# Palm-sized toy quadcopter for indoor flying

**Who it is for**
- Children from eight up and beginners, who fly in living rooms and crash often.
- We make components on our own lines and cut our own tools. Tooling that pays back within a year is welcome. Anything we don't make must be a catalogue part.

**Volume and cost**
- 200,000 craft a year.
- Factory cost of the craft: 6.50 US dollars at most. The handset and charging lead are costed separately.

**Size and mass**
- Within 75 x 75 mm with the rotors turning, and 25 mm high.
- 13 g or less, ready to fly.

**Flying**
- 4.5 minutes a charge at an average of 5.4 W, from a 3.7 V rechargeable supply.
- Full thrust at least 1.8 times the weight.
- Control range of 25 m indoors.
- The pilot can tell nose from tail in flight, also in a dim room.

**Must work with**
- Our existing 2.4 GHz handset.
- Our existing USB charging lead: 5 V, 150 mA, ending in a keyed two-way 51021-0200 plug, 1.25 mm pitch. Full charge within 60 minutes.

**Rough use**
- Flies again after a 1 m fall onto a wooden floor, in any attitude.
- A 20 N push from any side must not open the body.
- A child can change a propeller without tools.
- The battery can't be reached without a tool.

**Standards**
- Toys: EN 71-1, EN IEC 62115, ASTM F963.
- Battery: IEC 62133-2.
- Radio: EN 300 328, FCC Part 15.

---

## What 13 g and 75 mm leave us

I aim at 11.5 g before guards and screw. Hover then needs 0.0115 × 9.81 / 4 = 28 mN from each rotor. I set full thrust at 60 mN each, 2.1 times the weight.

Two discs side by side in 75 mm, with a 5 mm gap, can be 35 mm at most. I take 30 mm discs on a 50 mm motor diagonal. The span is 35.4 + 30 = 65.4 mm and neighbouring discs clear each other by 5.4 mm.

At 60 mN a 30 mm disc needs at least 0.36 W in the air (thrust times an induced speed of 6 m/s). A small motor giving 0.2 mN m at 40,000 rpm delivers 0.84 W, so the propeller may waste more than half.

## Main choices

| Choice | Taken | Loses, and why |
|---|---|---|
| Drive | Brushed coreless motor, propeller straight on the shaft | Gears: even a 35 mm propeller needs about 29,000 rpm for 60 mN, so there is little to gear down. Brushless: three leads and a controller per motor, against the cost aim |
| Motor size | 5 x 11 mm, 1.03 g | A 6 mm can of equal length weighs 1.44 times as much: 1.8 g more for four, so 13.3 g |
| Airframe | The circuit board itself | Moulded cross with a small board: one more piece, and wires out to a lamp on every arm |
| Cell | Under the board | On top, its front corners lie inside the discs. Cell, swelling room and roof need 7.9 mm; the blades sweep there from about 7.1 mm |
| Closing the body | A snap catch on each flank and one screw at the nose, ahead of the cell | Screws alone: only about 1.5 mm is free beside the cell |

The cost aim settles the airframe: one board is deck, arms and wiring.

## A board that has to be an arm

Each arm is two struts, 1.4 to 1.6 mm wide in 1 mm laminate. They leave most of the disc open to the downwash, and two spread struts resist twist better than one wide one. In flight they are hardly loaded. If one strut took all the thrust over 19 mm, the stress would be 0.06 × 19 / (1.4 × 1² / 6) = 5 MPa.

Crashes are different. I estimate that an arm bears about 7 N at its motor, still to be tested.

On the right, the openings between the struts end short. That leaves a shelf for the power switch where a finger can come in between the arms.

## Stacking the cell

Belly 1, cell 6, foam 1.7 and board 1 put the board's top face 9.7 mm above the floor. The foam gap is 0.8 mm for parts on the board's underside plus 0.9 mm for swelling, the cell's tolerance and the board's play. The pad is 2 mm thick when free, so it also takes up play in the catches.

The craft stands on its flat belly. The motor holders' feet end 2.2 mm above the floor and 1.8 mm below the motors, so in a tilted landing a foot touches before its motor can.

## Holding a 5 mm motor without screws

The holder drops through a 6.5 mm hole in the board until its collar seats. Two barbed tongues catch underneath, and the motor then blocks them from bending back. A key takes the motor's torque: stalled, 0.4 mN m / 3.25 mm = 0.12 N.

The motor is pushed in from above, stands on a bar and is kept down by two fingers whose lips overhang the can by 0.3 mm. They bend to an estimated 3 % strain, which suits nylon and is too much for ABS.

## Propellers a child can change

The bore has three flats around a 0.75 mm circle, on a 0.8 mm shaft. The hub grips by spring and is meant to pull off by hand. The shaft bottoms at 3.1 mm, which keeps the hub 0.5 mm above the motor's nose.

The two diagonal pairs turn opposite ways, so the torques cancel. White propellers in front, red ones behind and lamps on the arms show the heading.

## Closing the body

The canopy has a hook on each flank and the tub two windows. A blade pushed into a window frees its hook. The hooks bite 0.45 mm, and a hard pull or squeeze by hand might free them, so a 1.4 x 4 mm screw closes the nose.

Inside, only about 2.5 mm is free ahead of the cell, and the screw's post is 3.6 mm across, so it stands outside the nose. The screw goes down through an ear on the canopy and 2.8 mm into the post, which is part of the tub.

Four canopy teeth straddle two posts in the tub's tail with 0.05 mm play, so a side push loads them before the rear hooks.

## Pieces and processes

| Piece | Count | Material | Process | What it asks of the shape |
|---|---|---|---|---|
| Frame board | 1 | FR4, four copper layers | etched, routed, reflowed | rounded inside corners |
| Canopy | 1 | ABS | injection moulding, two slides | draft at the rim, eye holes along the pull |
| Tub | 1 | ABS | injection moulding, two slides | notches open to the rim, drafted ribs |
| Motor holder | 4 | PA6 | injection moulding, straight pull | every ledge open from above or below |
| Propellers | 2 of each hand | PA6 | injection moulding, one tool per hand, shot in two colours | blades about 0.7 mm thick |
| Cell pad | 1 | foam tape | steel-rule die | flat outline |

At 800,000 holders a year, a tool without slides is worth the trouble. The shells are 1 mm thick because our moulds fill that reliably.

## Supply and wiring

The cell is a 3.7 V, 110 mAh pouch. Four motors at full throttle take 4 × 0.5 = 2 A, and about 2.6 A when it is freshly charged; the cell gives 2.75 A steadily, so that peak is still to be measured. Four stalled motors take 4 A, or 4 × 4.2 / 3.7 = 4.5 A on a fresh charge, inside its 5.5 A burst, and its protection board trips at 5 A.

The controller cuts all four when the supply sags or the craft fails to level, but one rotor jammed in a child's hand may cause neither, and 3.7 W then heats a 1 g motor. So each motor has its own cut-out: its current returns through a 0.05 ohm resistor, which the controller reads while that motor is switched on. It sees 25 mV at 0.5 A and 50 mV at the 1 A of a stall, and cuts all four when one motor stays near its stall current for longer than a start takes. The limit and the delay are still to be set by stall tests at part and full throttle.

The slide switch is rated 0.3 A, so it only gates a transistor. Motor current runs in copper through the struts. Eight short leads loop from the motors to pads under the arms, and two leads join the cell to the board.

The charging socket is the 53048-0210, which fits the given plug. It sits in the tail under a tab of the board that guides the plug. A charger on the board fills the cell from it, to 4.2 V. A 31 mm wire, a quarter wave at 2.4 GHz, is the aerial.

## Assembly and service

1. Reflow the board with its switch; solder in the socket and aerial.
2. Snap in the holders, thread the leads, push in the motors and solder them.
3. Stick on the pad, solder the cell's leads from above, stick on the cell.
4. Bring up the tub, press on the canopy, drive the screw, push on the propellers.

The cell and motors can be replaced with a screwdriver, a blade and a soldering iron.

## Check against the brief

| Target | Verdict |
|---|---|
| 75 x 75 x 25 mm | 65.4 x 65.4 x 19.5 mm without guards, with 4.8 mm a side left for them; to be measured with the rings on |
| 13 g | Estimated 11.6 g before guards, with 0.1 g for the screw, its ear and its post; to be weighed |
| 4.5 min at 5.4 W, 3.7 V | Expected to be missed: 0.407 Wh / 5.4 W = 4.5 min, with no reserve for the charge that the cell can't give at 13 C, and at 13 g hovering alone would take about 5.3 W instead of 4.4 W. A cell of more capacity is needed, and with its added mass the rings must stay well under the 1.4 g left; to be tested with the rings on |
| Thrust 1.8 times weight | Estimated 2.1, or 1.9 at 13 g; to be tested |
| 25 m range, existing handset | To be tested |
| Nose from tail | Colours and lamps provided; to be tested in a dim room |
| Charging lead | The keyed socket matches the plug; charging from this lead to be tested |
| Charge in 60 min | 110 / 150 = 44 min plus the tail-off, and longer with the larger cell; to be tested |
| 1 m fall, any attitude | Expected to be missed on a direct corner hit. At 13 g the fall brings 0.13 J; an arm springing up to 7 N would need about 36 mm of travel to absorb it alone. Springy guard rings round the rotors, carried by the shells, must take that hit past the arms; whether rings light enough for the flight time can do so, with under 4.8 mm of travel at the sides, is to be worked out and drop-tested. Other attitudes to be tested |
| 20 N push | To be tested |
| Propeller change without tools | Push fit; pull-off force to be tested |
| Battery behind a tool | To be tested: the nose needs a screwdriver and the hooks are meant to need a blade, but a hard pull or squeeze by hand might still free both hooks and open the tail, which would then need a screw too |
| Standards | To be tested; the blades are unguarded and could hurt a finger or an eye. The rings must shield their tips too, at some cost in flight time |
| 6.50 dollars | Not costed. Served by the board airframe, brushed direct drive and the slide-free holder tool; rings, screw and cut-outs add to the cost |
| 200,000 a year | Moulding, board and die-cut processes suit it; line capacity to be confirmed |

Weak spots still open:
- A spare propeller carries no mark, so its hand must be read from the blade's slope. A child may fit the wrong one, so each hand's tool must mould in a mark.
- The lips hold a can whose edge is rounded by 0.2 mm, so a tight propeller could pull the motor up. The lips' hold must be worked out against the hub's tightest grip, and the lips or the bore changed if it is the weaker.

The model below still lacks the rings, the larger cell and the propellers' marks, and can't be released without them.

design.py (build123d, millimetres) builds the pieces and their assembly, and ends with product, the parts list, where each made piece names the folder of its shop programs. Its other words: bodies: what moves as one, the first standing still; joins: how the copies of a body hold; joints: a tree, each at 0 in the pose drawn; holds_by: the pair that keeps a setting, or hand, or load; stops: copies that meet at the end of a range; cables: drawn only; order: each copy with the way it comes from, and how far; show: about six seconds of the product at work; yearly: how many are made in a year; spec: the ratings, loads, sizes and flows of such a product; drives: what moves each axis; balances: it walks, flies, swims or balances.

FILE: design.py
"""Nano quadcopter whose circuit board is its airframe. The nose points to -x."""

import functools
import math
from bisect import bisect

from build123d import *


# ---- Layout
DIAGONAL = 50
ARM = DIAGONAL / 2 * math.cos(math.radians(45))
ROTORS = {  # place, turning sense from above (1 is anticlockwise), blade angle at rest
    "front left": ((-ARM, -ARM), -1, -32),
    "front right": ((-ARM, ARM), 1, 47),
    "rear right": ((ARM, ARM), -1, -53),
    "rear left": ((ARM, -ARM), 1, 52),
}
WALL = 1  # both shells
BELLY_T = WALL
BOARD_T = 1
UNDER_PARTS = 0.8  # the tallest part on the board's underside over the pouch
SWELL_ROOM = 0.9  # a tenth of the cell's thickness, with its tolerance and the board's play
PAD_T, PAD_FREE = UNDER_PARTS + SWELL_ROOM, 2  # the foam beds these parts, and takes up the catches' play
CELL_T = 6
SEAM = BELLY_T + CELL_T + PAD_T + BOARD_T  # the board's top face, where the shells meet; the craft rests on its belly

# ---- Frame board: its right half, as x, y, corner radius
TAB_END, TAB_W = 20.5, 2.9
BOARD_EDGE = [
    (-12.2, 1.6, 0.5), (-13.4, 2.4, 0.5), (-12.6, 5.3, 1), (-10.7, 6.9, 0.5), (-10.1, 8.0, 0.5),  # nose of the deck
    (-14.2, 12.1, 1), (-16.0, 12.8, 2), (-22.4, 12.8, 3.5), (-22.4, 19.5, 0.5), (-20.2, 21.7, 0.5), (-11.2, 21.7, 0.5),  # front pad
    (-0.4, 9.6, 1.5), (3.5, 9.6, 1.5),  # waist
    (15.9, 22.0, 0.5), (20.6, 22.0, 0.5), (22.5, 20.1, 0.5), (22.5, 14.9, 0.5), (19.1, 11.8, 1), (17.1, 5.0, 1),  # rear pad and knee
    (14.4, 4.2, 0.5), (15.0, TAB_W / 2, 0.5), (TAB_END, TAB_W / 2, 0.4),  # tail, and the tab over the charging socket
]
FRONT_WINDOW = [(-7.9, 7.8, 0.5), (-13.5, 13.4, 1.5), (-13.5, 19.2, 1), (-12.0, 20.4, 0.8), (-1.2, 8.4, 0.5)]
REAR_WINDOW = [(3.9, 7.9, 0.5), (11.6, 15.6, 0.9), (13.2, 14.5, 2), (14.6, 13.0, 2), (17.5, 12.0, 0.8), (15.9, 6.2, 0.8), (12.4, 5.3, 0.5), (11.8, 3.5, 0.5), (8.5, 5.1, 0.5), (8.2, 6.7, 0.5)]
# On the right, both windows end short, which leaves a shelf for the switch
SHELF_WINDOWS = [[*FRONT_WINDOW[:-1], (-3.6, 11.07, 0.5), (-3.6, 8.2, 0.5)], [(6.35, 7.2, 0.5), (6.35, 10.35, 0.5), *REAR_WINDOW[1:]]]
SEAT_D, KEYWAY_D = 6.5, 1.1  # the keyway lies under the holder's outer buttress
PIN_AT, PIN_D, PIN_HOLE, BOSS_D = [(-4.6, 6.7), (-4.6, -6.7)], 1.1, 1.4, 1.8  # the canopy's locating pins, on bosses that bear on the deck
CELL_HOLES, CELL_HOLE_D = {"plus": (8.8, -3.2), "minus": (8.8, 3.2)}, 0.9
MOTOR_PADS = {"front": {"plus": (-14.2, 20.7), "minus": (-14.7, 13.8)}, "rear": {"plus": (18.4, 13.0), "minus": (12.9, 17.4)}}  # under the right-hand arms

# ---- Canopy: half plan as x, y and crown line as x, z above the seam
CANOPY_PLAN = [(-15.0, 0), (-14.7, 3.5), (-13.3, 6.5), (-10.8, 8.5), (-7, 9.4), (-2, 9.7), (3, 9.5), (7, 8.6), (11, 7.1), (14.6, 5.7), (16.2, 3.5), (16.6, 0)]
CANOPY_SINK = 0.4  # its elliptic sections are widest this far under the seam, which gives the rim its draft
CANOPY_CROWN = [(-15.0, -CANOPY_SINK), (-14.5, 1.1), (-13, 2.5), (-10, 4.0), (-5, 4.9), (0, 4.5), (5, 3.6), (10, 2.8), (13.8, 2.4), (15.9, 1.6), (16.6, -CANOPY_SINK)]
CANOPY_ROWS = 33
EYE_AT, EYE_D, EYE_BLEND = [(-11.3, 4.1), (-11.3, -4.1)], 1.8, 0.25

# ---- Tub: half plan at the belly, and its keel line as x, z
TUB_STEP = 0.15  # the canopy's rim overhangs it
TUB_FLOOR = [(-14.7, 0), (-14.4, 3.4), (-13.0, 6.3), (-10.6, 8.25), (-6.9, 9.1), (-2, 9.4), (2.9, 9.1), (6.8, 8.2), (10.8, 6.7), (14.4, 5.4), (15.9, 3.3), (16.3, 0)]
KEEL = [(-15.5, -3.6), (-11.6, -SEAM), (6.5, -SEAM), (17.5, -6.2)]  # chin, flat belly and stern
KEEL_BLEND, BILGE_R = 3, 2
NOTCH_PLAY, NOTCH_DEPTH = 0.2, BOARD_T + 0.1
PANEL_X, PANEL_W, PANEL_Z, PANEL_STEP = 1.5, 4, -2.4, 0.15  # the shallow panel under the left waist
PORT_W, PORT_FOOT_W, PORT_R = 5, 4.8, 0.5  # the opening in the tail for the charging socket
BULKHEAD_X, BULKHEAD_T = 13.3, 1  # it braces the tail round the port and seats the board
CELL_RIB_X, CELL_RIB_T, CELL_RIB_TOP, CELL_PLAY, RIB_DRAFT = (-6, 2), 0.9, -3.5, 0.3, 0.75  # two ribs a side lead the cell in and keep it centred

# ---- Two catches: hooks on the canopy, windows in the tub
# A blade pushed into a window frees its hook.
CATCHES = [((10.5, 0), (0, 1), 2.8, 0.45), ((10.5, 0), (0, -1), 2.8, 0.45)]  # a point inside, the way out, window width, bite
WINDOW_TOP, WINDOW_H = -1.3, 1.4
HOOK_T, HOOK_PLAY, HOOK_LEDGE, HOOK_END = 1, 0.1, WINDOW_TOP - 0.2, -2.9
# The tub's rim stands as a post on each side of the port. Two teeth of the canopy straddle each post, and take a side push off the rear hooks.
POST_W, POST_PLAY = 1, 0.05
TOOTH_X, TOOTH_L, TOOTH_W, TOOTH_H = (15.3, 14.75), 0.9, 0.7, 0.9  # inner and outer tooth

# ---- One screw closes the nose: down through an ear of the canopy, into a post of the tub, both ahead of the walls
SCREW_X, EAR_D, EAR_H, SCREW_POST_H = -15.9, 3.6, 1.2, 4
SCREW_L, SCREW_CORE_D, SCREW_HEAD_D, SCREW_HEAD_H = 4, 1.2, 2.4, 0.9  # its 1.4 mm thread is drawn plain
SCREW_HOLE, SCREW_PILOT, SCREW_PILOT_H = 1.6, 1.15, 3.3

# ---- Motor, bought; its front face is z = 0
MOTOR_D, MOTOR_L, MOTOR_FACE = 5, 11, 5.3  # the front face stands this high over the board
SHAFT_D, SHAFT_OUT, NOSE_H = 0.8, 3.8, 0.2
CAN_T, CRIMP_R, TUBE_D, TUBE_END = 0.25, 0.3, 1.8, -7.6
BUSH_D, BUSH_L = 1.4, 1.2
MAGNET_D, MAGNET_L = 3.4, 6.4
COIL_D, COIL_T, COIL_TOP, COIL_END = 4.2, 0.25, -0.7, -8.4
COMMUTATOR_D, COMMUTATOR_L = 1.3, 1.4
CAP_D, CAP_T, CAP_H, BRUSH_T, BRUSH_H = 4.2, 0.7, 2.2, 0.1, 0.6
LEAD_D, LEAD_X, LEAD_Y = 0.55, 1.2, 0.6  # where the two leads leave the end cap

# ---- Motor holder; the board's top face is z = 0, the fingers stand on the x axis and the key points to +x
HOLDER_BORE, BORE_DRAFT = MOTOR_D - 0.05, 0.55
GRIP_BORE, GRIP_H = MOTOR_D - 0.15, 1.5  # the fingers' tips spring against the can
CUP_D, FOOT_D, FOOT_Z = SEAT_D - 0.1, 6.25, -7.5
CRUSH_RIB_D, CRUSH_RIB_TIGHT = 0.4, 0.2  # four ribs hold the cup tight in the board
KEY_D = 0.8  # takes the motor's torque into the board
COLLAR_D, COLLAR_H, SHOULDER_R = 6.9, 1.3, 0.5
FINGER_D, FINGER_TIP_D, FINGER_H = 6.6, 6.3, 6.3
FINGER_SPAN, FINGER_TAPER, FINGER_ROOT_R = 72, 3, 0.8
LIP_GAP, LIP_Z = MOTOR_D - 0.6, MOTOR_FACE + 0.1  # the lips' edges are straight, so a finger opens no further than its lip overhangs
MOUTH_D, LEAD_IN = MOTOR_D + 0.4, 30  # the can enters a cone of this half angle
RIB_AT, RIB_D, RIB_H = 3.15, 1.6, 2
GAP_W, TONGUE_W = 2.4, 1.3
SLIT_Z = -3.2  # long enough for the tongue to snap in at under 3 % strain
BARB, BARB_H, BARB_PLAY = 0.3, 1.2, 0.2
ARCH_W, ARCH_FOOT_W, ARCH_Z = 4.2, 4.9, -4.7
BAR_W, BAR_T = 1.4, 0.9

# ---- Propeller; the hub's underside is z = 0
PROP_Z = 6  # over the board
HUB_D, HUB_FOOT_D, HUB_H, HUB_DOME, HUB_FLAT_D = 2.7, 2.5, 3.8, 1.2, 1.2
HUB_SEAM = [(-0.65, 0.9), (0.75, 2.3)]  # the head overhangs the stem along a slanted seam from blade to blade, as x, z
HUB_BORE, HUB_RELIEF = SHAFT_D - 0.05, SHAFT_D + 0.15  # three flats, held to 0.02 by a ground core pin, grip the shaft and flow into the relief between them
HUB_DEPTH, HUB_VENT = MOTOR_FACE + SHAFT_OUT - PROP_Z, 0.5  # the shaft bottoms before the hub can rub on the motor
BLADE = [  # radius, width in plan, rise from trailing to leading edge, height of mid chord, thickness
    (0.6, 2.0, 1.45, 1.8, 0.8), (1.5, 2.5, 1.6, 1.75, 0.8), (3, 3.3, 1.75, 1.7, 0.75), (5, 4.1, 1.75, 1.65, 0.7), (7, 4.5, 1.65, 1.6, 0.7), (9, 4.6, 1.5, 1.65, 0.7),
    (11, 4.3, 1.3, 1.7, 0.7), (12.5, 3.8, 1.05, 1.8, 0.7), (13.6, 3.05, 0.8, 1.85, 0.65), (14.4, 2.1, 0.55, 1.95, 0.6), (14.85, 1.1, 0.29, 2.0, 0.5), (15, 0.4, 0.1, 2.02, 0.4),
]
BLADE_EDGE = 0.3  # land at the leading and trailing edge

# ---- Under the shells
CELL_W, CELL_L, CELL_NOSE, CELL_R = 14, 22, -11.3, 2
TAPE_L, TAPE_W, TAPE_T, TAPE_Z, CELL_LEAD_D = 3.5, 10, 1.8, 1.5, 0.7  # the cell's taped end
PAD_L, PAD_W, PAD_R, PAD_X = 17.5, 13, 2, CELL_NOSE + (CELL_L - TAPE_L) / 2  # it covers the pouch's whole face
SWITCH_AT, SWITCH_L, SWITCH_W, SWITCH_H = (1, 8.1), 6.7, 2.6, 1.4  # PCM12 pattern, under the right waist, where a finger comes in between the arms
SWITCH_SPAN, SWITCH_LUG_H, PEG_PITCH, PEG_D, PEG_L, PEG_HOLE = 8.3, 0.5, 3, 0.75, 0.5, 0.9  # its soldered lugs and locating pegs
KNOB_W, KNOB_T, KNOB_OUT, SWITCH_TRAVEL = 1.3, 0.8, 2.5, 1.5
# Charging socket: PicoBlade 53048-0210, two ways at 1.25 mm, for a 51021-0200 plug. Its mouth lies flush in the tail, under the tab.
SOCKET_MOUTH, SOCKET_L, SOCKET_W, SOCKET_H, SOCKET_WALL = 16.3, 5.5, 4.25, 3.5, 0.45
SOCKET_DEPTH, SOCKET_KEY_W, SOCKET_KEY_H = 3.2, 0.25, 1.1  # grooves along the board side take the plug's ribs one way up only
SOCKET_PIN_X, SOCKET_PITCH, SOCKET_PIN_D, SOCKET_PIN_L, SOCKET_HOLE = -4.45, 1.25, 0.35, 1.7, 0.5  # its tails are clipped after soldering
PORT_DEPTH = BOARD_T + SOCKET_H + NOTCH_PLAY
AERIAL_AT, AERIAL_D, AERIAL_HOLE = (-11.2, 0), 0.6, 0.65
AERIAL_PATH = [(0, 0, -BOARD_T), (0, 0, 0.6), (1.0, 1.5, 1.8), (4.9, 4.3, 2.0), (10.9, 4.2, 2.0), (14.4, 0.5, 2.0), (12.9, -3.3, 1.9), (10.0, -4.3, 2.0)]  # a quarter wave at 2.4 GHz

UP = (Align.CENTER, Align.CENTER, Align.MIN)
DOWN = (Align.CENTER, Align.CENTER, Align.MAX)


def mirrored(half):
    return [(x, -y, *rest) for x, y, *rest in reversed(half)]


def rounded_face(corners):
    """A polygon of (x, y, radius) corners."""
    points, arcs = [Vector(x, y) for x, y, _ in corners], []
    for k, (_, _, r) in enumerate(corners):
        back, on = ((points[(k + step) % len(points)] - points[k]).normalized() for step in (-1, 1))
        half = math.acos(back.dot(on)) / 2
        middle = points[k] + (back + on).normalized() * (r / math.sin(half) - r)
        arcs.append(Edge.make_three_point_arc(points[k] + back * (r / math.tan(half)), middle, points[k] + on * (r / math.tan(half))))
    return Face(Wire([edge for a, b in zip(arcs, arcs[1:] + arcs[:1]) for edge in (a, Edge.make_line(a @ 1, b @ 0))]))


# ---------------------------------------------------------------- frame board
@functools.cache
def board_face():
    """Deck, eight struts, four pads and the tab, as routed."""
    with BuildSketch(mode=Mode.PRIVATE) as face:
        add(rounded_face((BOARD_EDGE + mirrored(BOARD_EDGE))[::-1]))
        for window in (*SHELF_WINDOWS, mirrored(FRONT_WINDOW), mirrored(REAR_WINDOW)):
            add(rounded_face(window[::-1]), mode=Mode.SUBTRACT)
        with Locations(*[at for at, _, _ in ROTORS.values()]):
            Circle(SEAT_D / 2, mode=Mode.SUBTRACT)
        with GridLocations(2 * ARM + SEAT_D, 2 * ARM, 2, 2):
            Circle(KEYWAY_D / 2, mode=Mode.SUBTRACT)
    return face.sketch


def make_frame_board():
    with BuildPart() as board:
        extrude(board_face(), BOARD_T, dir=(0, 0, 1))
        pegs = [(SWITCH_AT[0] + side * PEG_PITCH / 2, SWITCH_AT[1]) for side in (-1, 1)]
        tails = [(SOCKET_MOUTH + SOCKET_PIN_X, side * SOCKET_PITCH / 2) for side in (-1, 1)]
        for places, d in ((PIN_AT, PIN_HOLE), (CELL_HOLES.values(), CELL_HOLE_D), ([AERIAL_AT], AERIAL_HOLE), (pegs, PEG_HOLE), (tails, SOCKET_HOLE)):
            with Locations(*places):
                Hole(d / 2)
    return board.part


# ---------------------------------------------------------------- shells; the seam is z = 0
def arch(points):
    """A smooth line through points, with round ends, as a function of x."""
    curve = Edge.make_spline([Vector(*p) for p in points + mirrored(points[1:-1])], periodic=True)
    xs, ys = zip(*[tuple(curve.position_at(k / 1200))[:2] for k in range(601)])

    def value(x):
        k = min(max(bisect(xs, x), 1), len(xs) - 1)
        return ys[k - 1] + (ys[k] - ys[k - 1]) * (x - xs[k - 1]) / (xs[k] - xs[k - 1])

    return value


def inside(curve, x, wall):
    """The height at x of the line that runs one wall under a curve."""
    return min(curve(x + wall * math.sin(a)) - wall * math.cos(a) for a in (math.radians(k) for k in range(-90, 91, 2)))


@functools.cache
def dome(wall=0.0):
    """The canopy's smooth body, or the room one wall inside it; both reach under the seam."""
    plan, crown = arch(CANOPY_PLAN), arch([(x, z + CANOPY_SINK) for x, z in CANOPY_CROWN])
    nose, tail, sections = CANOPY_PLAN[0][0] + wall, CANOPY_PLAN[-1][0] - wall, []
    for k in range(CANOPY_ROWS):
        x = nose + (tail - nose) * (1 - math.cos(math.pi * (k + 0.5) / CANOPY_ROWS)) / 2
        half, high = inside(plan, x, wall), inside(crown, x, wall)
        ring = [Vector(x, half * math.sin(a), -CANOPY_SINK - high * math.cos(a)) for a in (math.radians(15 * n) for n in range(24))]
        sections.append(Wire([Edge.make_spline(ring, periodic=True, parameters=list(range(25)))]))
    return Solid.make_loft(sections)


def plan_ring(half, inset, z):
    """The closed, symmetric outline through a half plan, moved inward and set at a height."""
    curve = Edge.make_spline([Vector(*p) for p in half + mirrored(half[1:-1])], periodic=True)
    spots = [(0.5 + k / 48) % 1 for k in range(48)]
    ring = [curve.position_at(s) + curve.tangent_at(s).cross(Vector(0, 0, 1)) * inset + Vector(0, 0, z) for s in spots]
    return Wire([Edge.make_spline(ring, periodic=True, parameters=list(range(49)))])


def hull_sides(inset):
    """The tub's drafted wall, from the rim to under the belly."""
    return Solid.make_loft([plan_ring(CANOPY_PLAN, TUB_STEP + inset, 0), plan_ring(TUB_FLOOR, inset, -SEAM - 0.5)], ruled=True)


@functools.cache
def hull(wall=0.0):
    """The tub's smooth body, or the room one wall inside it."""
    with BuildPart(mode=Mode.PRIVATE) as body:
        add(hull_sides(wall))
        with BuildSketch(Plane.XZ):
            Polygon(*KEEL, (KEEL[-1][0], SEAM), (KEEL[0][0] - SEAM, SEAM), align=None)
            fillet(vertices().group_by(Axis.Y)[0], KEEL_BLEND)
            if wall:
                offset(amount=-BELLY_T)
        extrude(amount=SEAM * 2, both=True, mode=Mode.INTERSECT)
        side = body.faces().filter_by(GeomType.BSPLINE).sort_by(SortBy.AREA)[-1]
        fillet([e for e in side.edges() if e.bounding_box().max.Z < -1], max(BILGE_R - wall, 0.3))
    return body.part.solid()


@functools.cache
def catch_seat(catch):
    """Where a window's top edge lies on the tub's inner face, and the way that the wall runs there."""
    start, out = catch[:2]
    hits = hull(WALL).find_intersection_points(Axis((*start, WINDOW_TOP), (*out, 0)))
    at, normal = max(hits, key=lambda hit: hit[0].dot(Vector(*out)))
    return Vector(at.X, at.Y, 0), Vector(-normal.Y, normal.X, 0).normalized()


def along_catch(catch, profile, less=0.0):
    """A prism along the wall at a catch, narrower than the window by less; the profile is (out from the inner face, z)."""
    (at, run), out = catch_seat(catch), Vector(*catch[1])
    slant = out.cross(run).length
    span = run * ((catch[2] - less) / slant)
    return Solid.extrude(Face(Wire.make_polygon([at - span / 2 + out * (u / slant) + Vector(0, 0, z) for u, z in profile])), span)


@functools.cache
def canopy_fittings():
    """Two hooks, four teeth and two pins on their bosses, which hang from the canopy's inside."""
    face, back = -HOOK_PLAY, -HOOK_PLAY - HOOK_T
    with BuildPart(mode=Mode.PRIVATE) as fittings:
        for catch in CATCHES:
            barb = [(face - 0.2, HOOK_END), (catch[3], HOOK_LEDGE - 0.2), (catch[3], HOOK_LEDGE), (face, HOOK_LEDGE)]
            add(along_catch(catch, [(back, SEAM), (back, HOOK_END), *barb, (face, 0), (WALL, 0), (WALL, SEAM)], 2 * NOTCH_PLAY))
        with Locations(*PIN_AT):
            Cone(BOSS_D / 2, BOSS_D / 2 + 0.1, SEAM, align=UP)
            Cone(PIN_D / 2 - 0.01, PIN_D / 2, BOARD_T, align=DOWN)
        chamfer(fittings.edges().filter_by(GeomType.CIRCLE).group_by(Axis.Z)[0], 0.2)
        for x, way in zip(TOOTH_X, (-1, 1)):
            with BuildSketch(Plane.YZ.offset(x)):
                with Locations(*[(side * (PORT_W + POST_W + way * (POST_W + 2 * POST_PLAY + TOOTH_W)) / 2, -TOOTH_H) for side in (-1, 1)]):
                    Rectangle(TOOTH_W, SEAM, align=(Align.CENTER, Align.MIN))
                chamfer(vertices().group_by(Axis.Y)[0], 0.2)
            extrude(amount=TOOTH_L)
        with BuildPart(mode=Mode.PRIVATE) as reach:
            add(dome(WALL / 2))
            Box(DIAGONAL, DIAGONAL, SEAM, align=DOWN)
        add(reach.part, mode=Mode.INTERSECT)
    return fittings.part


def eyes():
    with BuildPart(mode=Mode.PRIVATE) as pins:
        with Locations(*EYE_AT):
            Cone(EYE_D / 2 - 0.05, EYE_D / 2 + 0.1, SEAM, align=UP)
    return pins.part


@functools.cache
def dome_with_eyes():
    """The smooth body with both eyes sunk through it, their rims rounded."""
    with BuildPart(mode=Mode.PRIVATE) as body:
        add(dome())
        add(eyes(), mode=Mode.SUBTRACT)
        rims = [edge for edge in body.edges(Select.NEW) if edge.bounding_box().min.Z > WALL]
        fillet(rims, EYE_BLEND)
    return body.part.solid()


def make_canopy():
    with BuildPart() as canopy:
        add(dome_with_eyes())
        add(dome(WALL), mode=Mode.SUBTRACT)
        split(bisect_by=Plane.XY)
        add(canopy_fittings())
        with Locations((SCREW_X, 0)):  # the screw's ear
            Cone(EAR_D / 2, EAR_D / 2 - 0.03, EAR_H, align=UP)
            Hole(SCREW_HOLE / 2)
    return canopy.part


@functools.cache
def tub_notches():
    """Seats for the struts, openings for the switch and the socket, and the panel; all are open to the rim."""
    with BuildPart(mode=Mode.PRIVATE) as notches:
        with BuildSketch():
            add(board_face())
            offset(amount=NOTCH_PLAY)
        extrude(amount=NOTCH_DEPTH, both=True)
        with Locations((*SWITCH_AT, 0)):
            Box(SWITCH_L + 2 * NOTCH_PLAY, 2 * SWITCH_W, 2 * (BOARD_T + SWITCH_H + NOTCH_PLAY))
            Box(SWITCH_SPAN + 2 * NOTCH_PLAY, 2 * SWITCH_W, 2 * (NOTCH_DEPTH + SWITCH_LUG_H))
        with BuildSketch(Plane.YZ.offset(SOCKET_MOUTH)):
            port = [(PORT_FOOT_W / 2, -PORT_DEPTH), (PORT_W / 2, 0), (PORT_W / 2, NOTCH_DEPTH)]
            Polygon(*port, *[(-y, z) for y, z in reversed(port)], align=None)
            fillet(vertices().group_by(Axis.Y)[0], PORT_R)
        extrude(amount=SOCKET_MOUTH - BULKHEAD_X + BULKHEAD_T, both=True)
        with Locations(*[(TOOTH_X[1], side * (PORT_W / 2 + POST_W + TOOTH_W / 2 + NOTCH_PLAY), 0) for side in (-1, 1)]):  # room for the outer teeth
            Box(4 * WALL, TOOTH_W + 2 * NOTCH_PLAY, 2 * NOTCH_DEPTH)
        with BuildPart():
            with Locations((PANEL_X, -DIAGONAL / 4, 0)):
                Box(PANEL_W, DIAGONAL / 4, -2 * PANEL_Z)
            add(hull_sides(PANEL_STEP), mode=Mode.SUBTRACT)
    return notches.part


@functools.cache
def tub_room():
    """The tub's inside, less the bulkhead in its tail and the ribs beside the cell."""
    lean, face = SEAM * math.tan(math.radians(RIB_DRAFT)), CELL_W / 2 + CELL_PLAY

    def blade(x, thick, top):
        return [(x - thick / 2 - lean, top - SEAM), (x + thick / 2 + lean, top - SEAM), (x + thick / 2, top), (x - thick / 2, top)]

    with BuildPart(mode=Mode.PRIVATE) as room:
        add(hull(WALL))
        with BuildPart(mode=Mode.SUBTRACT):
            with BuildSketch(Plane.XZ):
                for x in CELL_RIB_X:
                    Polygon(*blade(x, CELL_RIB_T, CELL_RIB_TOP), align=None)
            extrude(amount=CELL_W, both=True)
            with BuildSketch(Plane.YZ):  # the cell's bay, with its lead-in
                bay = [(face - lean, CELL_RIB_TOP - SEAM - 1), (face, CELL_RIB_TOP - 1), (face + 1.2, CELL_RIB_TOP + 1)]
                Polygon(*bay, *[(-y, z) for y, z in reversed(bay)], align=None)
            extrude(amount=CELL_L, both=True, mode=Mode.SUBTRACT)
        with BuildSketch(Plane.XZ):
            Polygon(*blade(BULKHEAD_X, BULKHEAD_T, -NOTCH_DEPTH), align=None)
        extrude(amount=CELL_W, both=True, mode=Mode.SUBTRACT)
    return room.part.solid()


def window(catch, reach=2 * WALL):
    return along_catch(catch, [(-WALL, WINDOW_TOP), (reach, WINDOW_TOP), (reach, WINDOW_TOP - WINDOW_H), (-WALL, WINDOW_TOP - WINDOW_H)])


def make_tub():
    with BuildPart() as tub:
        add(hull())
        add(tub_room(), mode=Mode.SUBTRACT)
        add(tub_notches(), mode=Mode.SUBTRACT)
        for catch in CATCHES:
            add(window(catch), mode=Mode.SUBTRACT)
        with Locations((SCREW_X, 0)):  # the screw's post
            Cone(EAR_D / 2 - 0.08, EAR_D / 2, SCREW_POST_H, align=DOWN)
            Cylinder(SCREW_PILOT / 2, SCREW_PILOT_H, align=DOWN, mode=Mode.SUBTRACT)
    return tub.part


# ---------------------------------------------------------------- motor holder
def holder_gap():
    """The gap between the collar's round shoulders, with a slit down each side of the tongue; it lies in the XZ plane."""
    top, wide = -BOARD_T - BARB_PLAY, GAP_W / 2 + SHOULDER_R
    side = [(TONGUE_W / 2, top), (TONGUE_W / 2, SLIT_Z), (GAP_W / 2, SLIT_Z), (GAP_W / 2, COLLAR_H + 0.05), (wide, COLLAR_H + 0.05), (wide, FINGER_H)]
    gap = Face(Wire.make_polygon(side + [(-x, z) for x, z in reversed(side)]))
    gap = gap.fillet_2d(0.25, gap.vertices().group_by(Axis.Y)[0])
    shoulders = [corner for corner in gap.vertices().group_by(Axis.Y)[-2] if abs(corner.X) < GAP_W / 2 + 0.01]
    return Plane.XZ * gap.fillet_2d(SHOULDER_R - 0.02, shoulders)


def holder_bore():
    """The bore's two sides and its middle. Their drafts run opposite ways, so the fingers grip the can's top and the feet its bottom."""
    floor, bore, slope = MOTOR_FACE - MOTOR_L, HOLDER_BORE / 2, math.tan(math.radians(BORE_DRAFT))
    band = Solid.make_box(GAP_W, 2 * MOTOR_D, 4 * MOTOR_L, Plane((-GAP_W / 2, -MOTOR_D, -2 * MOTOR_L)))
    wall = [(bore + slope * (LIP_Z - FOOT_Z), FOOT_Z), (bore + slope * GRIP_H, LIP_Z - GRIP_H), (GRIP_BORE / 2, LIP_Z)]
    sides = Solid.revolve(Face(Wire.make_polygon([(r, 0, z) for r, z in [(0, FOOT_Z), *wall, (0, LIP_Z)]])), 360, Axis.Z)
    middle = Solid.make_cone(bore, bore + slope * (LIP_Z - floor), LIP_Z - floor, Plane.XY.offset(floor))
    return sides.cut(band).solids(), middle & band


def holder_windows():
    """The two wedges between the fingers, over the collar; they widen upward, so a finger bends evenly along its length."""
    spread, widen = 1 / math.tan(math.radians(FINGER_SPAN / 2)), FINGER_H * math.tan(math.radians(FINGER_TAPER))
    top = [(side * (spread * y + widen * math.hypot(1, spread)), y, COLLAR_H + FINGER_H) for side, y in ((-1, 0.7), (1, 0.7), (1, COLLAR_D), (-1, COLLAR_D))]
    wedge = extrude(Face(Wire.make_polygon(top[::-1])), FINGER_H, taper=FINGER_TAPER, mode=Mode.PRIVATE).solid()
    wedge = wedge.fillet(FINGER_ROOT_R, wedge.edges().group_by(Axis.Z)[0].filter_by(Axis.X, reverse=True))
    return [wedge.rotate(Axis.Z, turn) for turn in (0, 180)]


def make_motor_holder():
    floor, bore, lip = MOTOR_FACE - MOTOR_L, HOLDER_BORE / 2, LIP_GAP / 2
    ramp = (MOUTH_D / 2 - lip) / math.tan(math.radians(LEAD_IN))
    with BuildPart() as holder:
        with BuildSketch(Plane.XZ):  # cup, collar and sleeve
            Polygon((0, FOOT_Z), (FOOT_D / 2, FOOT_Z), (CUP_D / 2, -BOARD_T), (CUP_D / 2, 0), (COLLAR_D / 2, 0), (COLLAR_D / 2 - 0.02, COLLAR_H - 0.4),
                    (FINGER_D / 2, COLLAR_H), (FINGER_TIP_D / 2, FINGER_H), (0, FINGER_H), align=None)
            fillet(vertices().group_by(Axis.Y)[-1].sort_by(Axis.X)[-1], 0.35)
            chamfer(vertices().group_by(Axis.Y)[0].sort_by(Axis.X)[-1], 0.2)
        revolve(axis=Axis.Z)
        with PolarLocations(RIB_AT, 2):  # a buttress at the root of each finger bears on the board
            Cone(RIB_D / 2, RIB_D / 2 - 0.05, RIB_H / 3, align=UP)
            with Locations((0, 0, RIB_H / 3)):
                Cone(RIB_D / 2 - 0.05, RIB_D / 16, RIB_H * 2 / 3, align=UP)
        for angles, r, d in (([0], SEAT_D / 2, KEY_D), (range(45, 360, 90), (SEAT_D + CRUSH_RIB_TIGHT - CRUSH_RIB_D) / 2, CRUSH_RIB_D)):  # key and crush ribs
            with Locations(*[Rotation(0, 0, angle) * Pos(r, 0, 0) for angle in angles]):
                Cone(d / 2 - 0.01, d / 2, BOARD_T, align=DOWN)
                with Locations((0, 0, -BOARD_T)):
                    Cone(d / 4, d / 2 - 0.01, d / 2, align=DOWN)
        with BuildPart():  # they catch under the board, and the motor then blocks them
            with BuildSketch(Plane.XZ):
                top, tip = -BOARD_T - BARB_PLAY, SEAT_D / 2 + BARB
                Polygon((bore, top), (bore, top - BARB_H), (FOOT_D / 2 - 0.05, top - BARB_H), (tip, top - 0.25), (tip, top), align=None)
            revolve(axis=Axis.Z)
            Box(TONGUE_W, 2 * COLLAR_D, 2 * FINGER_H, mode=Mode.INTERSECT)
        sides, middle = holder_bore()
        add([*sides, middle], mode=Mode.SUBTRACT)
        with BuildSketch(Plane.XZ):  # the lip over the can, with its lead-in, and the room between the feet
            Polygon((0, FOOT_Z), (bore, FOOT_Z), (bore - 0.02, floor), (lip, floor), (lip, FINGER_H - ramp), (MOUTH_D / 2, FINGER_H), (0, FINGER_H), align=None)
        revolve(axis=Axis.Z, mode=Mode.SUBTRACT)
        with Locations((0, 0, LIP_Z)):
            Box(LIP_GAP, COLLAR_D, FINGER_H, align=UP, mode=Mode.SUBTRACT)
        add(holder_windows(), mode=Mode.SUBTRACT)
        extrude(holder_gap(), COLLAR_D, both=True, mode=Mode.SUBTRACT)
        with BuildSketch(Plane.YZ):  # arch between the feet, for the leads
            Polygon((-ARCH_FOOT_W / 2, FOOT_Z), (ARCH_FOOT_W / 2, FOOT_Z), (ARCH_W / 2, ARCH_Z), (-ARCH_W / 2, ARCH_Z), align=None)
            fillet(vertices().group_by(Axis.Y)[-1], 1)
        extrude(amount=COLLAR_D, both=True, mode=Mode.SUBTRACT)
        with Locations((0, 0, floor)):  # the motor stands on this bar
            Box(BAR_W, HOLDER_BORE + 0.4, BAR_T, align=DOWN)
    return holder.part


# ---------------------------------------------------------------- propellers
def blade_section(r, width, rise, mid, thick):
    """A flat-bottomed aerofoil across the blade; the leading edge is at +y."""
    spot = lambda s, lift: Vector(r, s * width / 2, mid + s * rise / 2 + lift)
    land, bulge = BLADE_EDGE / 2, thick - BLADE_EDGE
    back = [spot(s, land + bulge * share) for s, share in ((1, 0), (0.8, 0.6), (0.2, 1), (-0.5, 0.78), (-1, 0))]
    return Wire([Edge.make_spline(back, parameters=[0, 0.15, 0.4, 0.7, 1]), *Wire.make_polygon([back[-1], spot(-1, -land), spot(1, -land), back[0]], close=False).edges()])


def make_propeller_a():
    """Turns anticlockwise, seen from above."""
    with BuildPart() as propeller:
        with BuildSketch(Plane.XZ):
            with BuildLine():
                Polyline((HUB_FLAT_D / 2, HUB_H), (0, HUB_H), (0, 0), (HUB_D / 2, 0), (HUB_D / 2, HUB_H - HUB_DOME))
                TangentArc((HUB_D / 2, HUB_H - HUB_DOME), (HUB_FLAT_D / 2, HUB_H), tangent=(0, 1))
            make_face()
        revolve(axis=Axis.Z)
        with BuildPart(mode=Mode.PRIVATE) as step:
            with BuildSketch(Plane.XZ):
                (_, low), (_, high) = HUB_SEAM
                Polygon((-HUB_D, 0), (HUB_D, 0), (HUB_D, high), *HUB_SEAM[::-1], (-HUB_D, low), align=None)
            extrude(amount=-HUB_D)
            Cone(HUB_FOOT_D / 2 - 0.03, HUB_FOOT_D / 2 + 0.02, HUB_H, align=UP, mode=Mode.SUBTRACT)
        with PolarLocations(0, 2):
            add(step.part, mode=Mode.SUBTRACT)
        with PolarLocations(0, 2):
            add(Solid.make_loft([blade_section(*row) for row in BLADE]))
        add(hub_pin(), mode=Mode.SUBTRACT)
    return propeller.part


def hub_pin(top=HUB_H):
    """The bore that grips the 0.8 mm motor shaft, with its lead-in and vent."""
    with BuildPart(mode=Mode.PRIVATE) as pin:
        with BuildSketch():
            Circle(HUB_RELIEF / 2)
            RegularPolygon(HUB_BORE / 2, 3, major_radius=False, mode=Mode.INTERSECT)
        extrude(amount=HUB_DEPTH)
        Cylinder(HUB_VENT / 2, top, align=UP)
        Cone(HUB_BORE / 2 + 0.2, HUB_VENT / 2, 0.5, align=UP)
    return pin.part


def make_propeller_b():
    """Turns clockwise."""
    with BuildPart() as propeller:
        add(mirror(make_propeller_a(), Plane.XZ, mode=Mode.PRIVATE))
    return propeller.part


# ---------------------------------------------------------------- bought: coreless motor
def make_motor_can():
    """The drawn can, with the central tube that carries magnet and bushes."""
    with BuildPart() as can:
        Cylinder(MOTOR_D / 2, MOTOR_L, align=DOWN)
        fillet(can.edges().group_by(Axis.Z)[-1], 0.2)
        fillet(can.edges().group_by(Axis.Z)[0], CRIMP_R)
        with Locations((0, 0, -CAN_T)):
            Cylinder(MOTOR_D / 2 - CAN_T, MOTOR_L - CAN_T - CAP_H, align=DOWN, mode=Mode.SUBTRACT)
            Cylinder(CAP_D / 2, MOTOR_L, align=DOWN, mode=Mode.SUBTRACT)
        with Locations((0, 0, NOSE_H)):
            Cylinder(TUBE_D / 2, NOSE_H - TUBE_END, align=DOWN)
        Hole(BUSH_D / 2)
    return can.part


def make_motor_bush():
    with BuildPart() as bush:
        Cylinder(BUSH_D / 2, BUSH_L, align=DOWN)
        Hole(SHAFT_D / 2 + 0.02)
    return bush.part


def make_motor_magnet():
    with BuildPart() as magnet:
        with Locations((0, 0, TUBE_END + 0.2)):
            Cylinder(MAGNET_D / 2, MAGNET_L, align=UP)
        Hole(TUBE_D / 2)
    return magnet.part


def make_motor_end_cap():
    with BuildPart() as cap:
        with Locations((0, 0, -MOTOR_L)):
            Cylinder(CAP_D / 2, CAP_H, align=UP)
        with Locations((0, 0, CAP_T - MOTOR_L)):
            Cylinder(MAGNET_D / 2, CAP_H, align=UP, mode=Mode.SUBTRACT)
    return cap.part


def make_motor_brush():
    """A leaf that lies against the commutator."""
    with BuildPart() as brush:
        with BuildSketch(Plane.XY.offset(COIL_END - COMMUTATOR_L + 0.2)):
            with Locations((0, COMMUTATOR_D / 2 + BRUSH_T / 2)):
                Rectangle(MAGNET_D, BRUSH_T)
            Circle(MAGNET_D / 2, mode=Mode.INTERSECT)
        extrude(amount=BRUSH_H)
    return brush.part


def make_motor_shaft():
    with BuildPart() as shaft:
        with Locations((0, 0, SHAFT_OUT)):
            Cylinder(SHAFT_D / 2, SHAFT_OUT + MOTOR_L - CAP_T, align=DOWN)
        chamfer(shaft.edges().filter_by(GeomType.CIRCLE), 0.1)
    return shaft.part


def make_motor_winding():
    """The ironless copper cup, on its commutator."""
    with BuildPart() as winding:
        with Locations((0, 0, COIL_END)):
            Cylinder(COIL_D / 2, COIL_TOP - COIL_END, align=UP)
            Cylinder(COMMUTATOR_D / 2, COMMUTATOR_L, align=DOWN)
        with Locations((0, 0, COIL_END + 2 * COIL_T)):
            Cylinder(COIL_D / 2 - COIL_T, MOTOR_L, align=UP, mode=Mode.SUBTRACT)
        Hole(SHAFT_D / 2)
    return winding.part


# ---------------------------------------------------------------- supply, switch, screw and aerial
def make_cell():
    """The pouch lies on z = 0 and starts at x = 0."""
    with BuildPart() as cell:
        Box(CELL_L - TAPE_L, CELL_W, CELL_T, align=(Align.MIN, Align.CENTER, Align.MIN))
        fillet(cell.edges().filter_by(Axis.X), CELL_R)
        fillet(cell.faces().filter_by(Axis.X).edges(), 1.4)
    return cell.part


def make_cell_tape():
    """Tabs and protection board under amber tape."""
    with BuildPart() as tape:
        with Locations((CELL_L - TAPE_L / 2, 0, TAPE_Z)):
            Box(TAPE_L, TAPE_W, TAPE_T, align=UP)
        fillet(tape.faces().sort_by(Axis.X)[-1].edges(), 0.8)
    return tape.part


def make_cell_pad():
    """At its free thickness, so it is drawn into the cell that it presses."""
    with BuildPart() as pad:
        with BuildSketch():
            RectangleRounded(PAD_L, PAD_W, PAD_R)
        extrude(amount=PAD_FREE)
    return pad.part


def make_switch_body():
    """Side-worked slide switch; it hangs under z = 0 with its knob toward +x."""
    with BuildPart() as body:
        Box(SWITCH_W, SWITCH_L, SWITCH_H, align=DOWN)
        with Locations((0, 0, -SWITCH_H / 2)):
            Box(SWITCH_W - 1, 2 * KNOB_W + SWITCH_TRAVEL, KNOB_T + 0.1, mode=Mode.SUBTRACT)
            with Locations((SWITCH_W / 2, 0, 0)):
                Box(SWITCH_W, KNOB_W + SWITCH_TRAVEL + 0.1, KNOB_T + 0.1, mode=Mode.SUBTRACT)
        with GridLocations(0, PEG_PITCH, 1, 2):
            Cylinder(PEG_D / 2, PEG_L, align=UP)
        chamfer(body.edges().group_by(Axis.Z)[-1], 0.15)
    return body.part


def make_switch_knob():
    with BuildPart() as knob:
        with Locations((0, 0, -SWITCH_H / 2)):
            Box(SWITCH_W / 2 + KNOB_OUT, KNOB_W, KNOB_T, align=(Align.MIN, Align.CENTER, Align.CENTER))
            chamfer(knob.edges().filter_by(Axis.Z).group_by(Axis.X)[-1], 0.2)
            Box(SWITCH_W - 1.1, 2 * KNOB_W, KNOB_T)
    return knob.part


def make_charging_socket():
    """Shrouded header; it hangs under z = 0, and its mouth, at x = 0, looks toward +x."""
    room_w, room_h = SOCKET_W - 2 * SOCKET_WALL, SOCKET_H - 2 * SOCKET_WALL
    with BuildPart() as socket:
        Box(SOCKET_L, SOCKET_W, SOCKET_H, align=(Align.MAX, Align.CENTER, Align.MAX))
        with BuildSketch(Plane.YZ):
            with Locations((0, -SOCKET_WALL)):
                Rectangle(room_w - 2 * SOCKET_KEY_W, room_h, align=(Align.CENTER, Align.MAX))
                Rectangle(room_w, SOCKET_KEY_H, align=(Align.CENTER, Align.MAX))
        extrude(amount=-SOCKET_DEPTH, mode=Mode.SUBTRACT)
        with BuildSketch(Plane.YZ.offset(-SOCKET_DEPTH)):  # contacts
            with Locations(*[(side * SOCKET_PITCH / 2, -SOCKET_H / 2) for side in (-1, 1)]):
                Circle(SOCKET_PIN_D / 2)
        extrude(amount=SOCKET_DEPTH - 1)
        with Locations(*[(SOCKET_PIN_X, side * SOCKET_PITCH / 2) for side in (-1, 1)]):  # tails
            Cylinder(SOCKET_PIN_D / 2, SOCKET_PIN_L, align=UP)
    return socket.part


def make_body_screw():
    """The head's underside is z = 0."""
    with BuildPart() as screw:
        Cylinder(SCREW_HEAD_D / 2, SCREW_HEAD_H, align=UP)
        fillet(screw.edges().group_by(Axis.Z)[-1], 0.3)
        with Locations((0, 0, SCREW_HEAD_H)):  # cross recess
            Box(1.3, 0.35, 1, mode=Mode.SUBTRACT)
            Box(0.35, 1.3, 1, mode=Mode.SUBTRACT)
        Cylinder(SCREW_CORE_D / 2, SCREW_L, align=DOWN)
    return screw.part


def make_aerial():
    with BuildPart() as aerial:
        with BuildLine() as path:
            Line(*AERIAL_PATH[:2])
            Spline(*AERIAL_PATH[1:], tangents=[(0, 0, 1), (-1, 0, 0)])
        with BuildSketch(Plane.XY.offset(-BOARD_T)):
            Circle(AERIAL_D / 2)
        sweep(path=path.line)
    return aerial.part


def at_rotor(name, z, turn=0):
    return Location((*ROTORS[name][0], SEAM + z), (0, 0, turn))

if __name__ == "__main__":
    holder, prop_a, prop_b = make_motor_holder(), make_propeller_a(), make_propeller_b()
    can, bush, magnet, cap = make_motor_can(), make_motor_bush(), make_motor_magnet(), make_motor_end_cap()
    brush, shaft, winding = make_motor_brush(), make_motor_shaft(), make_motor_winding()
    motors = [at_rotor(name, MOTOR_FACE) for name in ROTORS]
    on_shaft = {name: at_rotor(name, PROP_Z, angle) for name, (_, _, angle) in ROTORS.items()}
    switch = Location((*SWITCH_AT, SEAM - BOARD_T), (0, 0, 90))
    assembly = Compound(children=[
        Location((0, 0, SEAM - BOARD_T)) * make_frame_board(),  # Frame board-1
        Location((0, 0, SEAM)) * make_canopy(),  # Canopy-1
        Location((0, 0, SEAM)) * make_tub(),  # Tub-1
        *[at_rotor(name, 0, 180 if name.startswith("front") else 0) * holder for name in ROTORS],  # Motor holder
        *[place * can for place in motors],  # Motor can
        *[place * Location((0, 0, z)) * bush for place in motors for z in (NOSE_H, TUBE_END + BUSH_L)],  # Motor bush
        *[place * magnet for place in motors],  # Motor magnet
        *[place * cap for place in motors],  # Motor end cap
        *[place * Rotation(0, 0, turn) * brush for place in motors for turn in (0, 180)],  # Motor brush
        *[place * shaft for place in motors],  # Motor shaft
        *[place * winding for place in motors],  # Motor winding
        on_shaft["front left"] * prop_b,  # White propeller B-1
        on_shaft["front right"] * prop_a,  # White propeller A-1
        on_shaft["rear right"] * prop_b,  # Red propeller B-1
        on_shaft["rear left"] * prop_a,  # Red propeller A-1
        Location((CELL_NOSE, 0, BELLY_T)) * make_cell(),  # Cell-1
        Location((CELL_NOSE, 0, BELLY_T)) * make_cell_tape(),  # Cell tape-1
        Location((PAD_X, 0, SEAM - BOARD_T - PAD_FREE)) * make_cell_pad(),  # Cell pad-1
        switch * make_switch_body(),  # Switch body-1
        switch * Location((0, SWITCH_TRAVEL / 2, 0)) * make_switch_knob(),  # Switch knob-1
        Location((SOCKET_MOUTH, 0, SEAM - BOARD_T)) * make_charging_socket(),  # Charging socket-1
        Location((*AERIAL_AT, SEAM)) * make_aerial(),  # Aerial-1
        Location((SCREW_X, 0, SEAM + EAR_H)) * make_body_screw(),  # Body screw-1
    ])


# ---------------------------------------------------------------- product
def lead(d, finish, start, way, end):
    """A wire through (point, heading) pairs, which reaches both its ends on plain arcs."""

    def arc_end(point, at, heading):
        chord, heading = (Vector(*at) - Vector(*point)).normalized(), Vector(*heading).normalized()
        return point, chord * 2 * heading.dot(chord) - heading

    stops = [arc_end(start, *way[0]), *way, arc_end(end, *way[-1])]
    return {"d": d, "finish": finish, "through": [["frame", list(at), list(heading)] for at, heading in stops]}


def motor_lead(name, pole):
    """From the end cap, out through the holder's arch and up to its pad under the arm."""
    (x, y), sense, _ = ROTORS[name]
    pads, side = MOTOR_PADS[name.split()[0]], math.copysign(1, y)
    pad_x, pad_y = pads[pole]
    lane = LEAD_Y * side * (1 if pad_y == max(py for _, py in pads.values()) else -1)
    way = [((px, py * side, SEAM + pz), (dx, dy * side, dz)) for (px, py, pz), (dx, dy, dz) in LEAD_WAYS[name][pole]]
    return lead(LEAD_D, LEAD_COLOURS[sense][pole], (x - math.copysign(LEAD_X, x), y + lane, SEAM + MOTOR_FACE - MOTOR_L), way, (pad_x, pad_y * side, SEAM - BOARD_T))


def cell_lead(pole, colour, lane):
    """Out of the tape on the far side, across over it and up into its hole."""
    x, y = CELL_HOLES[pole]
    top = BELLY_T + TAPE_Z + TAPE_T
    return lead(CELL_LEAD_D, colour, (x + lane, -1.3 * y, top), [((x + lane, 0, top + CELL_LEAD_D), (0, y, 0))], (x, y, SEAM - BOARD_T))


LEAD_COLOURS = {1: {"plus": "white plastic", "minus": "black plastic"}, -1: {"plus": "red plastic", "minus": "blue plastic"}}
LEAD_WAYS = {  # points and headings along each loop; y counts outward on either side, and z from the board's top
    "front left": {
        "plus": [((-14.4, 18.6, -5.9), (0.9, 0.2, 0.4)), ((-13.0, 19.0, -4.0), (0.2, 0.2, 1))],
        "minus": [((-14.4, 16.7, -6.1), (0.9, -0.4, 0.2)), ((-13.2, 14.3, -4.0), (-0.3, -0.7, 0.7))]},
    "front right": {
        "plus": [((-14.0, 17.3, -7.1), (0.7, -0.7, -0.1)), ((-10.9, 16.3, -4.6), (0.4, 0.3, 0.9)), ((-11.8, 18.9, -2.2), (-0.7, 0.7, 0.1))],
        "minus": [((-14.9, 16.0, -5.9), (0.8, -0.6, 0.4)), ((-13.9, 15.0, -4.0), (0.1, -0.2, 1))]},
    "rear right": {
        "plus": [((14.8, 15.8, -6.1), (-0.6, -0.7, 0.3)), ((14.7, 13.1, -2.8), (0.6, -0.2, 0.7)), ((16.9, 12.8, -1.9), (1, 0.1, 0.1))],
        "minus": [((14.7, 16.7, -5.9), (-0.4, -0.8, 0.3)), ((14.1, 15.1, -3.8), (-0.2, -0.1, 1)), ((13.2, 15.7, -2.1), (-0.5, 0.6, 0.6))]},
    "rear left": {
        "plus": [((15.1, 16.1, -6.1), (-0.7, -0.7, 0.1)), ((14.4, 13.8, -4.4), (0.3, -0.6, 0.8)), ((16.9, 12.6, -2.8), (0.9, 0.2, 0.3))],
        "minus": [((14.7, 17.7, -5.9), (-0.9, -0.3, 0.3)), ((13.0, 17.4, -2.7), (0.2, 0.1, 1))]},
}
RPM = 40000  # at full throttle, where a propeller takes 0.2 mN m and lifts about 60 mN; hovering needs 28 mN
MOTOR = f"brushed coreless motor 5 x 11, shaft 0.8, 3.7 V 0.5 A, {RPM} rpm, in handed pairs"
CELL = "lithium polymer pouch cell 601422, 3.7 V, 110 mAh, 25 C, 50 C burst, with protection board that trips at 5 A and series PTC thermistor"
SWITCH = "slide switch SPDT, surface mount, 6.7 x 2.6, two pegs, 2.5 mm knob, 1.5 mm travel, 12 V 0.3 A"
SOCKET = "keyed socket PicoBlade 53048-0210, 2 ways, 1.25 mm pitch, right angle, through hole, 1 A"
RED, WHITE = "#d8232a plastic", "#f0f0f2 plastic"
PROPELLERS = dict(zip(ROTORS, ["White propeller B-1", "White propeller A-1", "Red propeller B-1", "Red propeller A-1"]))
NUMBERED = list(enumerate(ROTORS, 1))


def motor_copies(n):
    return [f"Motor {part}-{n}" for part in ("can", "magnet", "end cap", "shaft", "winding")] + [f"Motor {part}-{k}" for part in ("bush", "brush") for k in (2 * n - 1, 2 * n)]


def spin(front, rear, diagonal=0):
    """Degrees that each rotor has turned; a lead of the anticlockwise diagonal yaws the craft."""
    return {name: (front if name.startswith("front") else rear) + diagonal * sense for name, (_, sense, _) in ROTORS.items()}


product = {
    "name": "Nano quadcopter",
    "yearly": 200000,
    "pieces": {
        "Frame board": {"folder": "frame_board", "material": "FR4", "finish": "#2269a8 plastic"},  # the blue is solder mask
        "Canopy": {"folder": "canopy", "material": "ABS", "finish": RED},
        "Tub": {"folder": "tub", "material": "ABS", "finish": RED},
        "Motor holder": {"folder": "motor_holder", "material": "PA6", "finish": WHITE},
        "White propeller A": {"folder": "propeller_a", "material": "PA6", "finish": WHITE},
        "Red propeller A": {"folder": "propeller_a", "material": "PA6", "finish": RED},
        "White propeller B": {"folder": "propeller_b", "material": "PA6", "finish": WHITE},
        "Red propeller B": {"folder": "propeller_b", "material": "PA6", "finish": RED},
        "Cell pad": {"folder": "cell_pad", "material": "foam", "finish": "black foam"},  # soft urethane foam tape
        "Motor can": {"bought": MOTOR, "material": "steel, nickel plated", "finish": "chrome", "grams": 0.41},
        "Motor bush": {"bought": MOTOR, "material": "sintered bronze", "finish": "bronze", "grams": 0.008},
        "Motor magnet": {"bought": MOTOR, "material": "neodymium magnet", "finish": "steel", "grams": 0.31},
        "Motor end cap": {"bought": MOTOR, "material": "PBT-GF30", "finish": "light grey plastic", "grams": 0.07},
        "Motor brush": {"bought": MOTOR, "material": "silver alloy", "finish": "brass", "grams": 0.002},
        "Motor shaft": {"bought": MOTOR, "material": "stainless steel, hardened", "finish": "steel", "grams": 0.055},
        "Motor winding": {"bought": MOTOR, "material": "copper", "finish": "copper", "grams": 0.16},
        "Cell": {"bought": CELL, "material": "foil pouch, lithium polymer", "finish": "silver foil", "grams": 2.75},
        "Cell tape": {"bought": CELL, "material": "circuit board under polyimide tape", "finish": "#d9a012 plastic", "grams": 0.3},
        "Switch body": {"bought": SWITCH, "material": "steel and nylon", "finish": "steel", "grams": 0.06},
        "Switch knob": {"bought": SWITCH, "material": "PA6", "finish": "black plastic", "grams": 0.01},
        "Charging socket": {"bought": SOCKET, "material": "nylon and tinned bronze", "finish": "#ece6d4 plastic", "grams": 0.07},
        "Body screw": {"bought": "thread-forming screw for plastics 1.4 x 4, pan head, cross recess", "material": "steel, nickel plated", "finish": "steel", "grams": 0.07},
        "Aerial": {"bought": "insulated copper wire 0.6 x 31, tinned end", "material": "copper wire in pvc", "finish": "light grey plastic", "grams": 0.03},
    },
    "bodies": {"frame": ["Frame board-1"], "knob": ["Switch knob-1"], **{f"{name} rotor": [f"Motor shaft-{n}", f"Motor winding-{n}", PROPELLERS[name]] for n, name in NUMBERED}},
    "joins": [
        *[[f"Motor holder-{n}", "Frame board-1", "snap"] for n, _ in NUMBERED],  # also keyed, and tight on its crush ribs
        *[[f"Motor can-{n}", f"Motor holder-{n}", "snap"] for n, _ in NUMBERED],  # the fingers' spring also keeps the can from turning
        *[[PROPELLERS[name], f"Motor shaft-{n}", "press"] for n, name in NUMBERED],  # a push fit that pulls off for changing
        ["Canopy-1", "Tub-1", "snap"],  # the board is shut in between them
        ["Body screw-1", "Tub-1", "press"],  # driven in, it presses its own thread into the post
        ["Cell pad-1", "Frame board-1", "glue"],  # this and the next are the tape's own adhesive
        ["Cell-1", "Cell pad-1", "glue"],
        ["Switch body-1", "Frame board-1", "solder"],
        ["Charging socket-1", "Frame board-1", "solder"],
        ["Aerial-1", "Frame board-1", "solder"],
    ],
    "joints": [
        *[{"name": name, "type": "hinge", "on": "frame", "moves": f"{name} rotor", "at": [*at, SEAM + MOTOR_FACE], "axis": [0, 0, sense]} for name, (at, sense, _) in ROTORS.items()],
        {"name": "power", "type": "slide", "on": "frame", "moves": "knob", "at": [SWITCH_AT[0] - SWITCH_TRAVEL / 2, SWITCH_AT[1], SEAM - BOARD_T - SWITCH_H / 2], "axis": [1, 0, 0],
         "range": [0, SWITCH_TRAVEL], "holds_by": ["Switch knob-1", "Switch body-1"]},
    ],
    "stops": [{"joint": "power", "at": at, "between": ["Switch knob-1", "Switch body-1"]} for at in (0, SWITCH_TRAVEL)],
    "drives": [{"joint": name, "by": [f"Motor can-{n}", f"Motor shaft-{n}"], "rated": 0.0002, "peak": 0.0004, "speed": RPM * 6} for n, name in NUMBERED],  # peak is the stall torque, at 1 A
    "balances": True,  # it flies
    # Rails: VBAT, 3.7 V from the cell on two leads: 1.2 A in hover and 2 A at full throttle, 2.6 A freshly charged; the cell gives 2.75 A steadily.
    #   Four stalled rotors take 4 A, within the cell's 5.5 A burst, until U1 sees a motor's shunt stay near stall current, the rail sag or the craft fail to level, and cuts them. A short trips the cell's board at 5 A.
    #   VBUS, 5 V, 150 mA, from the USB lead in the keyed socket, through diode D11: U5 charges the cell from it to 4.2 V, and leaves the socket dead in flight.
    #   VSW, the cell through Q5, which the slide switch gates: switching off cuts motors, lamps and logic. U1 reads it to warn of a flat cell.
    #   +3V0, 3 V, 35 mA, from U4: controller U1, six-axis sensor U2 (I2C), radio U3 (SPI, wire aerial).
    # Motors, 0.5 A each and 1 A stalled: plus on VSW, minus on Q1 to Q4 (5 A, with flyback diodes, and a 0.05 ohm shunt each that U1 reads), through copper in the struts and two leads each.
    # Lamps, four on the pads and two under the eyes: VSW to pins of U1. A red one under the right eye shows charging.
    # There are no brakes or encoders. Zero throttle, loss of the radio link or the slide switch stops the rotors.
    "cables": [
        *[motor_lead(name, pole) for name in ROTORS for pole in ("plus", "minus")],
        cell_lead("plus", "red plastic", -0.7),
        cell_lead("minus", "black plastic", 0.7),
    ],
    "order": [
        {"put": ["Frame board-1"]},
        {"put": ["Switch body-1", "Switch knob-1"], "from": [0, 0, -1], "travel": 5},  # reflowed with the board's other parts
        {"put": ["Charging socket-1"], "from": [0, 0, -1], "travel": 5},  # its tails are soldered on the top side
        {"put": ["Aerial-1"], "from": [0, 0, 1], "travel": 5},
        {"put": [f"Motor holder-{n}" for n, _ in NUMBERED], "from": [0, 0, 1], "travel": 10},
        *[{"put": motor_copies(n), "from": [0, 0, 1], "travel": 14} for n, _ in NUMBERED],
        # The motors' leads are threaded first and soldered now. The cell's go through their holes behind the pouch, and are soldered from above before it is stuck on.
        {"put": ["Cell pad-1"], "from": [0, 0, -1], "travel": 10},
        {"put": ["Cell-1", "Cell tape-1"], "from": [0, 0, -1], "travel": 10},
        {"put": ["Tub-1"], "from": [0, 0, -1], "travel": 12},
        {"put": ["Canopy-1"], "from": [0, 0, 1], "travel": 12},
        {"put": ["Body screw-1"], "from": [0, 0, 1], "travel": 6},
        {"put": list(PROPELLERS.values()), "from": [0, 0, 1], "travel": 6},
    ],
    "show": [
        {"move": {"power": SWITCH_TRAVEL}, "seconds": 0.5},
        {"light": True, "seconds": 0.5},
        {"move": spin(720, 720), "seconds": 1.2},  # run up
        {"move": spin(2160, 2160), "seconds": 1.3, "steady": True},  # climb
        {"move": spin(3240, 3960), "seconds": 1.3, "steady": True},  # forward: the rear pair runs faster
        {"move": spin(4680, 5400, 360), "seconds": 1.3, "steady": True},  # yaw
    ],
    "spec": {"grams": 11.6, "volts": 3.7, "watts": 5.4, "run_hours": 0.075},
}
